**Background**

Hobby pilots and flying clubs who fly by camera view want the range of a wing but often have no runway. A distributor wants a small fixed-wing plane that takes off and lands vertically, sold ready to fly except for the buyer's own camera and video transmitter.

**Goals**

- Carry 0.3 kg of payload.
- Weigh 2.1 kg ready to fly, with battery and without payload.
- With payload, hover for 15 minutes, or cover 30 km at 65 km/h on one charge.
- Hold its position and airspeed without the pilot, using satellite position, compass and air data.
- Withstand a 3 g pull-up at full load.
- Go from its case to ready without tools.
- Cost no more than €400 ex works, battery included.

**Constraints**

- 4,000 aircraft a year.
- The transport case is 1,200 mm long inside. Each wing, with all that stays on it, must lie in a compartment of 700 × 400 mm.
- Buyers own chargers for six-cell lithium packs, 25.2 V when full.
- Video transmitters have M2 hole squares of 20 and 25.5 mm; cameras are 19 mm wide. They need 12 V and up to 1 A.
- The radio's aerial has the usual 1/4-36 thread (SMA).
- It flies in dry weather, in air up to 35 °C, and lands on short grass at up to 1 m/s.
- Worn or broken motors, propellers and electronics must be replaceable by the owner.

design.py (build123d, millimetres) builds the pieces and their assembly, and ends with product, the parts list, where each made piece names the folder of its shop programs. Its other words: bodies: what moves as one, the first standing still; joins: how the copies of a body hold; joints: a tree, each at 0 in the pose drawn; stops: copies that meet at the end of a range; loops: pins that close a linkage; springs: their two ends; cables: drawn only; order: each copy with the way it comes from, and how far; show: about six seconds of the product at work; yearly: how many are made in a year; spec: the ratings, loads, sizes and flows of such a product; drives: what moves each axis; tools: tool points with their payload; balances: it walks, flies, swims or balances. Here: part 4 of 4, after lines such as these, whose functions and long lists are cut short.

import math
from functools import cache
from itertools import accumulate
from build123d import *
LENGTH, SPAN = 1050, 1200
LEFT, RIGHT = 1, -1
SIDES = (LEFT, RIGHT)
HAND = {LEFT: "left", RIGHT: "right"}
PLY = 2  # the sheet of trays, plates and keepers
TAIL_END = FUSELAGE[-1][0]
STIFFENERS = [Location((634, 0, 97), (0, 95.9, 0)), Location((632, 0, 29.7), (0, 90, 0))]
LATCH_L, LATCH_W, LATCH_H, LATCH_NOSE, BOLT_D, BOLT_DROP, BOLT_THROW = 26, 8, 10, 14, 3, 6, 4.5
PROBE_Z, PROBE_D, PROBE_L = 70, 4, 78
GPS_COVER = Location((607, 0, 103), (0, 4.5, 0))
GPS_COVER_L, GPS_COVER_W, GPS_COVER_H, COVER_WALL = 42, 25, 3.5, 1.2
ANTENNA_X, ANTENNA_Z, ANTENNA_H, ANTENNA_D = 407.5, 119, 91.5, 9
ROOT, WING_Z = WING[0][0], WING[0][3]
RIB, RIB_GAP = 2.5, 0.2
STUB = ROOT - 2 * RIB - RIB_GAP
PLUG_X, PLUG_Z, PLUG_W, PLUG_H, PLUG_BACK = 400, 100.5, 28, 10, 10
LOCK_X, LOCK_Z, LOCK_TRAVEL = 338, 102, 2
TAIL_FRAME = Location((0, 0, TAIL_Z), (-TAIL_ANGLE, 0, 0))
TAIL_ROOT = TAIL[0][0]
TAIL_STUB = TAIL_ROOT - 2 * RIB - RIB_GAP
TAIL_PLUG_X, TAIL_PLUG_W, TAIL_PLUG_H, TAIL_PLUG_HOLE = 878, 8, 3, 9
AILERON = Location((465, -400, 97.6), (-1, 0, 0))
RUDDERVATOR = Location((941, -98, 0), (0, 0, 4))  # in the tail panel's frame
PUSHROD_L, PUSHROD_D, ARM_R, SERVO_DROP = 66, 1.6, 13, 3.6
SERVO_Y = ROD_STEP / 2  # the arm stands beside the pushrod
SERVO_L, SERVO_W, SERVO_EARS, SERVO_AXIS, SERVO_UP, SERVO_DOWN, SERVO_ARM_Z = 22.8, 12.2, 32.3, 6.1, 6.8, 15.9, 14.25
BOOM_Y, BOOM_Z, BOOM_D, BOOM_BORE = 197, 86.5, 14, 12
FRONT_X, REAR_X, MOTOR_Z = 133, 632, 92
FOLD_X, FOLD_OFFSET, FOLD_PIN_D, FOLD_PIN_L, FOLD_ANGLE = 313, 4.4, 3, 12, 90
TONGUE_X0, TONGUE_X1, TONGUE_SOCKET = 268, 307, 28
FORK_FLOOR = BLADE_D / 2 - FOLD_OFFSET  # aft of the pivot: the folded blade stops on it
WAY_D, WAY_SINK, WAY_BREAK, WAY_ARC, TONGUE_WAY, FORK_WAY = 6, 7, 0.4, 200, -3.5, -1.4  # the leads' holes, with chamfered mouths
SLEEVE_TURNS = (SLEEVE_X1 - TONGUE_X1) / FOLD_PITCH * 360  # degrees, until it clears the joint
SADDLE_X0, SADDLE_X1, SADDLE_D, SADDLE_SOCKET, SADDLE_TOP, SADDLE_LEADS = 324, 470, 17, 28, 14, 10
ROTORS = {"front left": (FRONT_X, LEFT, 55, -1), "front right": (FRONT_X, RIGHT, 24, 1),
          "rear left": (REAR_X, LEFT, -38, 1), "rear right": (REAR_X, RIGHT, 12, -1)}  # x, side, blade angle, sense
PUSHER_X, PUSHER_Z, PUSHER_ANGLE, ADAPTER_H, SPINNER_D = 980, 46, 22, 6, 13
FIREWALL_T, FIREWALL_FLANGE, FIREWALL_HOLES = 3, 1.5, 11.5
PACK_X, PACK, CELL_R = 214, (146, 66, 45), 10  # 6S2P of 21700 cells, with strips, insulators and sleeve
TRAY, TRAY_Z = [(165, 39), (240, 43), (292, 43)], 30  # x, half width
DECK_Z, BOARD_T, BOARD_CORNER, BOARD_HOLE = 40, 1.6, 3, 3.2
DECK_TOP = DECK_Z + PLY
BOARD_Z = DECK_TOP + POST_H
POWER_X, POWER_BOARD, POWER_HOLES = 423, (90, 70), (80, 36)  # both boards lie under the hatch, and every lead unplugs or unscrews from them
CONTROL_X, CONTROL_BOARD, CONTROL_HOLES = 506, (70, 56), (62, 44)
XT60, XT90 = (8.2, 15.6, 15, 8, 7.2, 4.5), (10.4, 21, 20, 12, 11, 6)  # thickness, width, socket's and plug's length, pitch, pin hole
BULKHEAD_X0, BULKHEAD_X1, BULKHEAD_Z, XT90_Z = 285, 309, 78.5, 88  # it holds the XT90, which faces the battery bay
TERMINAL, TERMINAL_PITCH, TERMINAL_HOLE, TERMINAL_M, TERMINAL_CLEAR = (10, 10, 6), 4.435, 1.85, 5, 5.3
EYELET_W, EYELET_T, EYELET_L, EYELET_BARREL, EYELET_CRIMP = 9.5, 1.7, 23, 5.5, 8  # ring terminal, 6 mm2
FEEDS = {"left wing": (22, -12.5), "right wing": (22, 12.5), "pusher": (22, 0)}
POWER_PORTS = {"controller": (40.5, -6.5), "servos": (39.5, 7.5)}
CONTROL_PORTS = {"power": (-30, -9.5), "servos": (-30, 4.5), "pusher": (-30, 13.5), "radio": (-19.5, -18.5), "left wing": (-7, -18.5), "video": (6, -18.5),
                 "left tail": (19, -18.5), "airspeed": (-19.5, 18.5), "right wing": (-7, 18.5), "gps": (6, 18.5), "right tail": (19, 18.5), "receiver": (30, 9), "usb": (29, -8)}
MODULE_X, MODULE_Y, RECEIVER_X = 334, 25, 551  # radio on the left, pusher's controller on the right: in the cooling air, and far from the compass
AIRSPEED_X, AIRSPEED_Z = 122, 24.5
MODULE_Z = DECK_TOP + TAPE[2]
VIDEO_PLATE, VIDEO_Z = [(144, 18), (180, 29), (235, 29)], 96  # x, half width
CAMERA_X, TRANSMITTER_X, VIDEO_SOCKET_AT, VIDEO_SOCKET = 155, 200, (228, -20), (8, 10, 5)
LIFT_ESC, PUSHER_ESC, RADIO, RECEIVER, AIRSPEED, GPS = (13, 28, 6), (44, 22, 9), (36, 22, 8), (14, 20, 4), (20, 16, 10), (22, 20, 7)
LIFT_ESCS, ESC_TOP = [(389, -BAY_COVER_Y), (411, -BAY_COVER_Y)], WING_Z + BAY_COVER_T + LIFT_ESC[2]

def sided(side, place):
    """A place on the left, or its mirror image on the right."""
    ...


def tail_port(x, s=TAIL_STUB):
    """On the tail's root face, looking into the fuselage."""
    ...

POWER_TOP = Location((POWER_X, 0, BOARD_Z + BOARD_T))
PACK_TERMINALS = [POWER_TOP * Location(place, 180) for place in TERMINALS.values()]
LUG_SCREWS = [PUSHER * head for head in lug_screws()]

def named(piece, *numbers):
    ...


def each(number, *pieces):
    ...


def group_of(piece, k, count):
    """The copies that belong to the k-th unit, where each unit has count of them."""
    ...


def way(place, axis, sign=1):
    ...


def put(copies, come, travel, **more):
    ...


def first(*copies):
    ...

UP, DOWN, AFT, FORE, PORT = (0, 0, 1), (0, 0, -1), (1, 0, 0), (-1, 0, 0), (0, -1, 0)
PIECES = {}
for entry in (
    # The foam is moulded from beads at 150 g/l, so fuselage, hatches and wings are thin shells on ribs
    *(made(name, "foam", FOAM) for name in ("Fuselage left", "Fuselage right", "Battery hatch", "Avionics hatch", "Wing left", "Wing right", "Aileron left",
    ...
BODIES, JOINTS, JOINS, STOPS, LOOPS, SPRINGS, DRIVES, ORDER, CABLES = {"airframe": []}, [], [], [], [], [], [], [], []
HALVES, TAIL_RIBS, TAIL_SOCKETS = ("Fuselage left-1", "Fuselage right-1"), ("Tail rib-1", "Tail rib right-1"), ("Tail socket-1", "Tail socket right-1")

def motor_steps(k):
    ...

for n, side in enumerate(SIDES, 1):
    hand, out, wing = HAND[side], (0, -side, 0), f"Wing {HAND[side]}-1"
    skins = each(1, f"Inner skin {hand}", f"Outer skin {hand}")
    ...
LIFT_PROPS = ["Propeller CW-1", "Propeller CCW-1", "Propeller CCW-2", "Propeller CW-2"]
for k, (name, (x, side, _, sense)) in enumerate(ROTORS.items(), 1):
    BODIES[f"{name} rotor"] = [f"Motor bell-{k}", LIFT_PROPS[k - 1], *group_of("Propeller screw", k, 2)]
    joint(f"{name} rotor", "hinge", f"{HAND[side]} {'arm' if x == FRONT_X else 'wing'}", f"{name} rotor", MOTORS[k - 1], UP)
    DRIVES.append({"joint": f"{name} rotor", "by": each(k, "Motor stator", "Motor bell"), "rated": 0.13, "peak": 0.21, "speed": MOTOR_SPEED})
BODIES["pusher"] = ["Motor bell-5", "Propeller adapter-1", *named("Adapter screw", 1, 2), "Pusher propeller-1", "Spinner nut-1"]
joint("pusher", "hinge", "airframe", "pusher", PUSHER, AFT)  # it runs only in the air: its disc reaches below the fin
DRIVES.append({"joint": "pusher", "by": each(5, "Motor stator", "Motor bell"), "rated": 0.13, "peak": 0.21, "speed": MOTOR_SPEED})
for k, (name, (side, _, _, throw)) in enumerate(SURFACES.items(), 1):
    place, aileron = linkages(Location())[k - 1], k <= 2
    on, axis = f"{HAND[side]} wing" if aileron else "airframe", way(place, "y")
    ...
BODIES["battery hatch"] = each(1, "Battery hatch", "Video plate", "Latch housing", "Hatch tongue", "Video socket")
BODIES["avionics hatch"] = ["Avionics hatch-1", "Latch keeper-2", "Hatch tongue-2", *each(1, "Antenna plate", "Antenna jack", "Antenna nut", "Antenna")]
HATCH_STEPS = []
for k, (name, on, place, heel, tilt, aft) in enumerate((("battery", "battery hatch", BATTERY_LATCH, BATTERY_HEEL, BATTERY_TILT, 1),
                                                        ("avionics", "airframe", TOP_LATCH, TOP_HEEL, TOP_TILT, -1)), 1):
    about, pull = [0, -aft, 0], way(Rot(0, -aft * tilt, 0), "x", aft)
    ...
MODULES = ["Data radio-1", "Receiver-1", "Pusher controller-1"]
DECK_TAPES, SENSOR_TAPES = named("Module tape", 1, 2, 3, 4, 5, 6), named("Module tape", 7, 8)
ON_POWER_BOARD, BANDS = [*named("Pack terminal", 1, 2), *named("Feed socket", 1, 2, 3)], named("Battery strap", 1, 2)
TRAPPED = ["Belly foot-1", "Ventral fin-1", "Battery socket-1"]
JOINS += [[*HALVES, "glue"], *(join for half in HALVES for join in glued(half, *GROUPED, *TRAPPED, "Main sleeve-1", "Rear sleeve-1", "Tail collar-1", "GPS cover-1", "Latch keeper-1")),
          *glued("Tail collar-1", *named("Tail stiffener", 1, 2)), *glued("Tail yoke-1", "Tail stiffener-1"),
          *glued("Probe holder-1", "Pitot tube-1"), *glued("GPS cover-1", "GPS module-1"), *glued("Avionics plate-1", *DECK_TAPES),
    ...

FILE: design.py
ORDER += [
    {"group": "power board", "steps": [first("Power board-1"), put(ON_POWER_BOARD, UP, 8)]},
    {"group": "avionics", "steps": [
        first("Avionics plate-1"), put([*named("Standoff", 1, 2, 3, 4), *named("Damper", 1, 2, 3, 4), *DECK_TAPES], UP, 10), put(group_of("Post nut", 1, 8), DOWN, 8),
        put(["@power board", "Flight controller-1", *MODULES], UP, 15), put(group_of("Board screw", 1, 8), UP, 10)]},
    {"group": "tray", "steps": [first("Battery tray-1"), {"put": BANDS, "in_place": "threaded"}]},
    {"group": "tail frame", "steps": [first("Tail stiffener-1"), put("Tail yoke-1", way(STIFFENERS[0], "z"), 75)]},
    {"group": "probe", "steps": [first("Probe holder-1"), put("Pitot tube-1", FORE, 45)]},
    {"group": "gps", "steps": [first("GPS cover-1"), put("GPS module-1", DOWN, 8)]},
    {"group": "airspeed", "steps": [first("Airspeed sensor-1"), put(SENSOR_TAPES, DOWN, 8)]},
    {"group": "pusher", "steps": [first("Firewall-1"), *motor_steps(5), put("Propeller adapter-1", AFT, 8), put(named("Adapter screw", 1, 2), AFT, 12)]},
    {"group": "battery hatch", "steps": [
        first("Battery hatch-1"), put(["Video plate-1", "Hatch tongue-1"], DOWN, 30), put("Video socket-1", DOWN, 20), put(each(1, "Latch housing", "Latch bolt"), UP, 15)]},
    {"group": "avionics hatch", "steps": [
        first("Avionics hatch-1"), put("Antenna plate-1", UP, 12), put(["Hatch tongue-2", "Antenna jack-1"], DOWN, 20), put("Antenna nut-1", UP, 12), put("Antenna-1", UP, 12)]},
    first(HALVES[1]),
    put(["@avionics", "@probe", "@tray", "@tail frame", "@airspeed", *TRAPPED], PORT, 60), put("Tail stiffener-2", PORT, 20), put(each(2, "Latch housing", "Latch bolt"), PORT, 30), put(HALVES[0], PORT, 65),
    put(["Main sleeve-1", "Rear sleeve-1"], PORT, 125), put("@gps", UP, 15), put("Tail collar-1", AFT, 20), put("@pusher", AFT, 15),
    *(put(f"Firewall screw-{k}", way(head, "z"), 14) for k, head in enumerate(LUG_SCREWS, 1)),
    *(step for n, side in enumerate(SIDES, 1) for along in [way(sided(side, tail_port(0)), "z", -1)] for step in (
        put(f"@{HAND[side]} lock", (0, -side, 0), 20), put(TAIL_SOCKETS[n - 1], along, 40), put(f"Tail receptacle-{n}", along, 12), put(f"@{HAND[side]} tail", along, 40),
        put(f"@{HAND[side]} wing", (0, -side, 0), 65, aside={f"Lock slider-{n}": [0, 0, 0.15 - LOCK_TRAVEL]}))),
    {"put": named("Ring terminal", 1, 2), "path": [[0, 0, 20], [10, 0, 0], [0, 0, 50]]}, put(named("Terminal screw", 1, 2), UP, 70), put(named("Feed plug", 1, 2, 3), UP, 65),
    put(LIFT_PROPS, UP, 10), put(group_of("Propeller screw", 1, 8), UP, 12), put("Pusher propeller-1", AFT, 22), put("Spinner nut-1", AFT, 14),
    HATCH_STEPS[1], put("Latch keeper-2", UP, 14, aside={"Latch bolt-2": [-BOLT_THROW, 0, 0]}),
    put("Battery-1", UP, 100), {"put": ["Battery plug-1"], "path": [[-14, 0, 0], [0, 0, 50]]}, HATCH_STEPS[0], put("Latch keeper-1", UP, 12),
]


def cable(d, finish, points, body="airframe", side=LEFT, shift=(0, 0, 0)):
    """A lead along straight runs, with a bend of 3.2 diameters at each corner. body may be a function of the place."""
    path = [Vector(p) + Vector(shift) for p in points]
    runs = [(b - a).normalized() for a, b in zip(path, path[1:])]
    stops = [(path[0], runs[0])]
    for corner, before, after in zip(path[1:], runs, runs[1:]):
        back = max(3.2 * d * math.tan(math.radians(before.get_angle(after)) / 2), 1.5)
        stops += [(corner - before * back, before), (corner + after * back, after)]
    stops.append((path[-1], runs[-1]))
    flip = lambda v: [round(v.X, 3), round(v.Y * side, 3), round(v.Z, 3)]
    CABLES.append({"d": d, "finish": finish, "through": [[body(p) if callable(body) else body, flip(p), flip(run)] for p, run in stops]})


def port(board_x, place, z, dx=0.0, dy=0.0):
    """From a pad or socket on a board, straight up to that height."""
    return [(board_x + place[0] + dx, place[1] + dy, height) for height in (BOARD_Z + BOARD_T, z)]


# Supply rails
#   25.2 V, 100 A for seconds with all five motors at their peak (25 A in the hover): 120 A pack, XT90, 10 AWG leads, ring terminals and shunt on the power board.
#     From there each branch has its own fuses and XT60: 40 A on 14 AWG to each wing socket, 25 A on 14 AWG to the pusher's controller.
#     The firmware caps the motors' voltage at 21 V (lift) and 19 V (pusher), where each takes 20 A. The shunt reads to 132 A.
#     Pulling the XT90 is the hard stop; the transmitter's arming switch stops all five motors.
#   5 V, 5 A: a converter for the four servos alone (0.7 A each, stalled), through a 10 A plug and their own plane in the flight controller.
#   5 V, 1 A: a second converter for processor, GPS, airspeed sensor, receiver and radio. Diodes part it from the servos' rail, which backs it up.
#   12 V, 1 A: a third converter, through the flight controller to the video socket in the battery hatch, with a serial pair for the on-screen flight data.
#   3.3 V, 0.2 A: regulator on the flight controller, for its processor, gyro and barometer.
# Each lift motor: three 20 AWG leads in its boom, from a 20 A controller on 16 AWG in the wing's bay. Pusher: three 18 AWG leads from the 40 A controller ahead of the boards.
# Each wing plug carries the 25.2 V pair, two motor signals, the aileron's signal, 5 V and ground. Each tail plug carries one servo.
# The bullet plugs in the motors' leads and the plugs on the signal leads are not drawn
RED, DARK, SIGNAL, SERVO_LEAD, HOSE = "red silicone", "black silicone", "grey plastic", "orange plastic", "clear"
AWG = {10: 5.5, 14: 3.5, 16: 3, 18: 2.3, 20: 1.8}  # over silicone
POLES_OF = ((RED, -1), (DARK, 1))
TREFOIL = [(0, 0, 1.05), (1.6, -0.91, -0.52), (-1.6, 0.91, -0.52)]  # three leads side by side
PACK_TOP, ESC_Z, SOCKET_Y = TRAY_Z + PLY + PACK[2], ESC_TOP - 1.7, 14 - STUB - RIB
ESC_FORE, ESC_AFT, FEED_Z = MODULE_X - PUSHER_ESC[0] / 2, MODULE_X + PUSHER_ESC[0] / 2, DECK_TOP + 4


def feed(name, pole):
    """Up from an XT60 plug: the rear lead rises over the front one."""
    x, y, z = (POWER_TOP * Pos(*FEEDS[name], XT60[2] + XT60[3])).position
    return [(x + pole * XT60[4] / 2, y, height) for height in (z, z + 15.5 + 3 * pole)]


for (colour, pole), place in zip(POLES_OF, PACK_TERMINALS):
    y, barrel, rise = pole * XT90[4] / 2, (place * Pos(EYELET_L - EYELET_W / 2, 0, TERMINAL[2] + EYELET_BARREL / 2)).position, feed("pusher", pole)
    cable(AWG[10], colour, [(PACK_X, y, PACK_TOP), (PACK_X + 14, y, XT90_Z), (BULKHEAD_X1 - XT90[2] - XT90[3], y, XT90_Z)])
    cable(AWG[10], colour, [(BULKHEAD_X1 + 3, y, XT90_Z), (BULKHEAD_X1 + 22, y, XT90_Z), barrel - (16, 0, 0), barrel])
    cable(AWG[14], colour, [*rise, (391 - 3 * pole, 0, rise[1][2]), (ESC_AFT + 12, MODULE_Y - 4 * pole, FEED_Z), (ESC_AFT, MODULE_Y - 4 * pole, FEED_Z)])
    cable(3, HOSE, [(PROBE_L, pole * 1.5, PROBE_Z), (94, pole * 2, PROBE_Z), (AIRSPEED_X, pole * 3, 50), (AIRSPEED_X, pole * 3, AIRSPEED_Z + AIRSPEED[2])])
for n, side in enumerate(SIDES, 1):
    wing, arm, back = f"{HAND[side]} wing", f"{HAND[side]} arm", -ROOT - PLUG_BACK
    for colour, pole in POLES_OF:
        x, rise = PLUG_X + pole * 9, feed("left wing", pole)
        cable(AWG[14], colour, [*rise, (x + 6, *rise[1][1:]), (x, -28, PLUG_Z), (x, SOCKET_Y, PLUG_Z)], side=side)
        for esc_x, esc_y in LIFT_ESCS:
            over = PLUG_Z + 2 * pole if (esc_x - PLUG_X) * pole < 0 else ESC_Z + 1
            cable(AWG[16], colour, [(x, back, PLUG_Z), (x, back - 7, PLUG_Z), ((x + esc_x + 4 * pole) / 2, esc_y + 33, over), (esc_x + 4 * pole, esc_y + 21, ESC_Z),
                                    (esc_x + 4 * pole, esc_y + LIFT_ESC[1] / 2, ESC_Z)], wing, side)
    cable(2.2, SIGNAL, [*port(CONTROL_X, CONTROL_PORTS["left wing"], 68), (470, -32, 68), (PLUG_X, -32, 68), (PLUG_X, -32, PLUG_Z), (PLUG_X, SOCKET_Y, PLUG_Z)], side=side)
    for (esc_x, esc_y), motor_x, aft in zip(LIFT_ESCS, (FRONT_X, REAR_X), (-1, 1)):
        cable(1, SIGNAL, [(PLUG_X + 2.7 * aft, back, PLUG_Z + 1.4), (PLUG_X + 2.7 * aft, back - 4, PLUG_Z + 1.4), (esc_x, esc_y + 32, 105), (esc_x, esc_y + 18, ESC_Z),
                          (esc_x, esc_y + LIFT_ESC[1] / 2, ESC_Z)], wing, side)
        boom = lambda x, dy=0, dz=0: (x, dy - BOOM_Y, BOOM_Z + dz)
        wave = [boom(276 - 8 * k, 3 * math.cos(k * math.pi / 2), 3 * math.sin(k * math.pi / 2)) for k in range(14)]  # it gives the 11 mm that the fold draws
        fold = [boom(SADDLE_X0 + 12), boom(FOLD_X + FORK_FLOOR + 2, -FORK_WAY), boom(TONGUE_X1 + 3, -TONGUE_WAY), boom(292, -TONGUE_WAY), *wave, boom(162)] if aft < 0 else []
        for shift in TREFOIL:
            cable(AWG[20], DARK, [(esc_x, esc_y - LIFT_ESC[1] / 2, ESC_Z), (esc_x, -178, BOOM_Z + 9), boom(esc_x, dz=9), boom(esc_x + 14 * aft), *fold,
                                  boom(motor_x - 10.5 * aft), boom(motor_x - 10.5 * aft, dz=MOTOR_Z + 3 - BOOM_Z)], lambda p: arm if p.X < FOLD_X else wing, side, shift)
    servo_end = Pos(-PUSHROD_L + 4.5, SERVO_Y + SERVO_ARM_Z + SERVO_DOWN, -1)
    x, y, z = (AILERON * servo_end).position
    cable(1.1, SERVO_LEAD, [(PLUG_X, back, PLUG_Z), (PLUG_X, back - 4, PLUG_Z), (PLUG_X, -88, 94), (PLUG_X, -150, 95), (x, -170, 95), (x, -BOOM_Y - 20, 95), (x, y + 20, z), (x, y, z)],
          wing, side)
    on_tail = lambda s: tail_port(TAIL_PLUG_X, s).position
    cable(1.1, SERVO_LEAD, [*port(CONTROL_X, CONTROL_PORTS["left tail"], 64), (620, -18, 56), (800, -6, 53), on_tail(5), on_tail(TAIL_STUB + RIB - 10)], side=side)
    cable(1.1, SERVO_LEAD, [on_tail(TAIL_ROOT + 5), on_tail(TAIL_ROOT + 12), (TAIL_FRAME * RUDDERVATOR * servo_end).position], side=side)
for dx, dy, dz in TREFOIL:
    wide = AWG[18] / AWG[20]
    cable(AWG[18], DARK, [(ESC_FORE - dx * wide, MODULE_Y, FEED_Z), (ESC_FORE - 14, MODULE_Y, FEED_Z), (ESC_FORE - 14, 16, 30), (370, 0, 30), (560, 0, 35), (700, 0, 36), (900, 0, 38),
                          (TAIL_END - 12, FIREWALL_HOLES, PUSHER_Z), (PUSHER_X + 3, FIREWALL_HOLES, PUSHER_Z)], shift=(dx * wide, dy * wide, dz * wide))
cable(1.1, SIGNAL, [*port(CONTROL_X, CONTROL_PORTS["pusher"], 62), (460, MODULE_Y, 62), (385, MODULE_Y + 8, 62), (ESC_AFT + 6, MODULE_Y, 62), (ESC_AFT + 6, MODULE_Y, FEED_Z),
                    (ESC_AFT, MODULE_Y, FEED_Z)])
for d, start, end, height in ((2.4, "controller", "power", 64), (2, "servos", "servos", 70)):
    x, y = POWER_X + POWER_PORTS[start][0], POWER_PORTS[start][1]
    cable(d, SIGNAL, [*port(POWER_X, POWER_PORTS[start], height)[:1], (x - 2, y, height + 2), (x + 17, CONTROL_PORTS[end][1], height + 2), port(CONTROL_X, CONTROL_PORTS[end], 0)[0]])
cable(2, SIGNAL, [*port(CONTROL_X, CONTROL_PORTS["gps"], 74), (GPS_COVER.position.X, 9, 74), (GPS_COVER * Pos(0, 7, GPS_COVER_H - COVER_WALL - GPS[2])).position])
cable(1.6, SIGNAL, [*port(CONTROL_X, CONTROL_PORTS["receiver"], 60), (RECEIVER_X, 0, 60), (RECEIVER_X, 0, MODULE_Z + RECEIVER[2])])
cable(1.6, SIGNAL, [*port(CONTROL_X, CONTROL_PORTS["radio"], 62), (460, -MODULE_Y, 62), (MODULE_X + 15.5, -MODULE_Y, 62), (MODULE_X + 15.5, -MODULE_Y, MODULE_Z + 4)])
cable(1.6, SIGNAL, [*port(CONTROL_X, CONTROL_PORTS["airspeed"], 60), (465, 39, 58), (300, 39, 51), (150, 38, 51), (134, 34, 51), (AIRSPEED_X + 8, 6, 42),
                    (AIRSPEED_X + 8, 6, AIRSPEED_Z + 3)])
video_x, video_y, video_z = VIDEO_SOCKET_AT[0] + 1, VIDEO_SOCKET_AT[1], VIDEO_Z - PLY - VIDEO_SOCKET[2] / 2
cable(2, SIGNAL, [*port(CONTROL_X, CONTROL_PORTS["video"], 62), (485, -38, 62), (345, -38, 62), (305, -32, 75.5), (282, -32, 75.5), (262, -26, 82), (190, -26, 82), (190, -11, 82),
                  (254, -8, 83), (254, video_y, video_z), (video_x, video_y, video_z)], lambda p: "battery hatch" if p.Z > 90 else "airframe")  # its loop lets the hatch lie beside
cable(1.2, DARK, [(MODULE_X - 8, -MODULE_Y, MODULE_Z + RADIO[2]), (MODULE_X - 8, -MODULE_Y, 72), (385, -18, 76), (404, -6, 70), (424, -6, 70), (424, -6, 98), (ANTENNA_X, 0, 98),
                  (ANTENNA_X, 0, ANTENNA_Z - 10)], lambda p: "avionics hatch" if p.Z > 100 else "airframe")

SPIN = lambda turns: {f"{name} rotor": 360 * turns * sense for name, (_, _, _, sense) in ROTORS.items()}
ARMS = lambda what, value: {f"{hand} arm {what}": value for hand in HAND.values()}
STICKS = lambda roll, pitch: {"left aileron servo": roll, "right aileron servo": -roll, "left ruddervator servo": pitch, "right ruddervator servo": pitch}
product = {
    "name": "XFly VTOL fixed-wing FPV plane",
    "yearly": 4000,
    "pieces": PIECES, "bodies": BODIES, "joins": JOINS, "joints": JOINTS, "stops": STOPS, "loops": LOOPS, "springs": SPRINGS, "drives": DRIVES,
    "cables": CABLES, "order": ORDER,
    "balances": True,  # it flies; parked, it leans from its two narrow feet onto a wing tip
    "tools": [{"on": "Video plate-1", "at": [TRANSMITTER_X, 0, VIDEO_Z], "payload_kg": 0.3}],  # the hatch comes closed: the owner cuts the window for a camera
    "show": [{"move": SPIN(3), "seconds": 1.1, "steady": True},  # hover
             {"move": {**SPIN(6), "pusher": 1080}, "seconds": 1.1, "steady": True},  # transition
             {"move": {"pusher": 1800, **STICKS(28, -36)}, "seconds": 0.8, "steady": True},  # cruise: bank and pull up
             {"move": {"pusher": 2700, **STICKS(-28, 25)}, "seconds": 1, "steady": True},
             {"move": {**SPIN(8), "pusher": 2880, **STICKS(0, 0)}, "seconds": 0.8, "steady": True},  # back to the hover, and land
             {"move": {**ARMS("lock", SLEEVE_TURNS), **{f"front {hand} rotor": SPIN(8)[f"front {hand} rotor"] - ROTORS[f"front {hand}"][2] for hand in HAND.values()}}, "seconds": 0.5},
             {"move": ARMS("fold", FOLD_ANGLE), "seconds": 0.7},  # folded for transport
             {"move": ARMS("fold", 0), "seconds": 0.6}],
    "spec": {"size": [LENGTH, SPAN, None], "grams": 2100, "volts": 25.2},
}
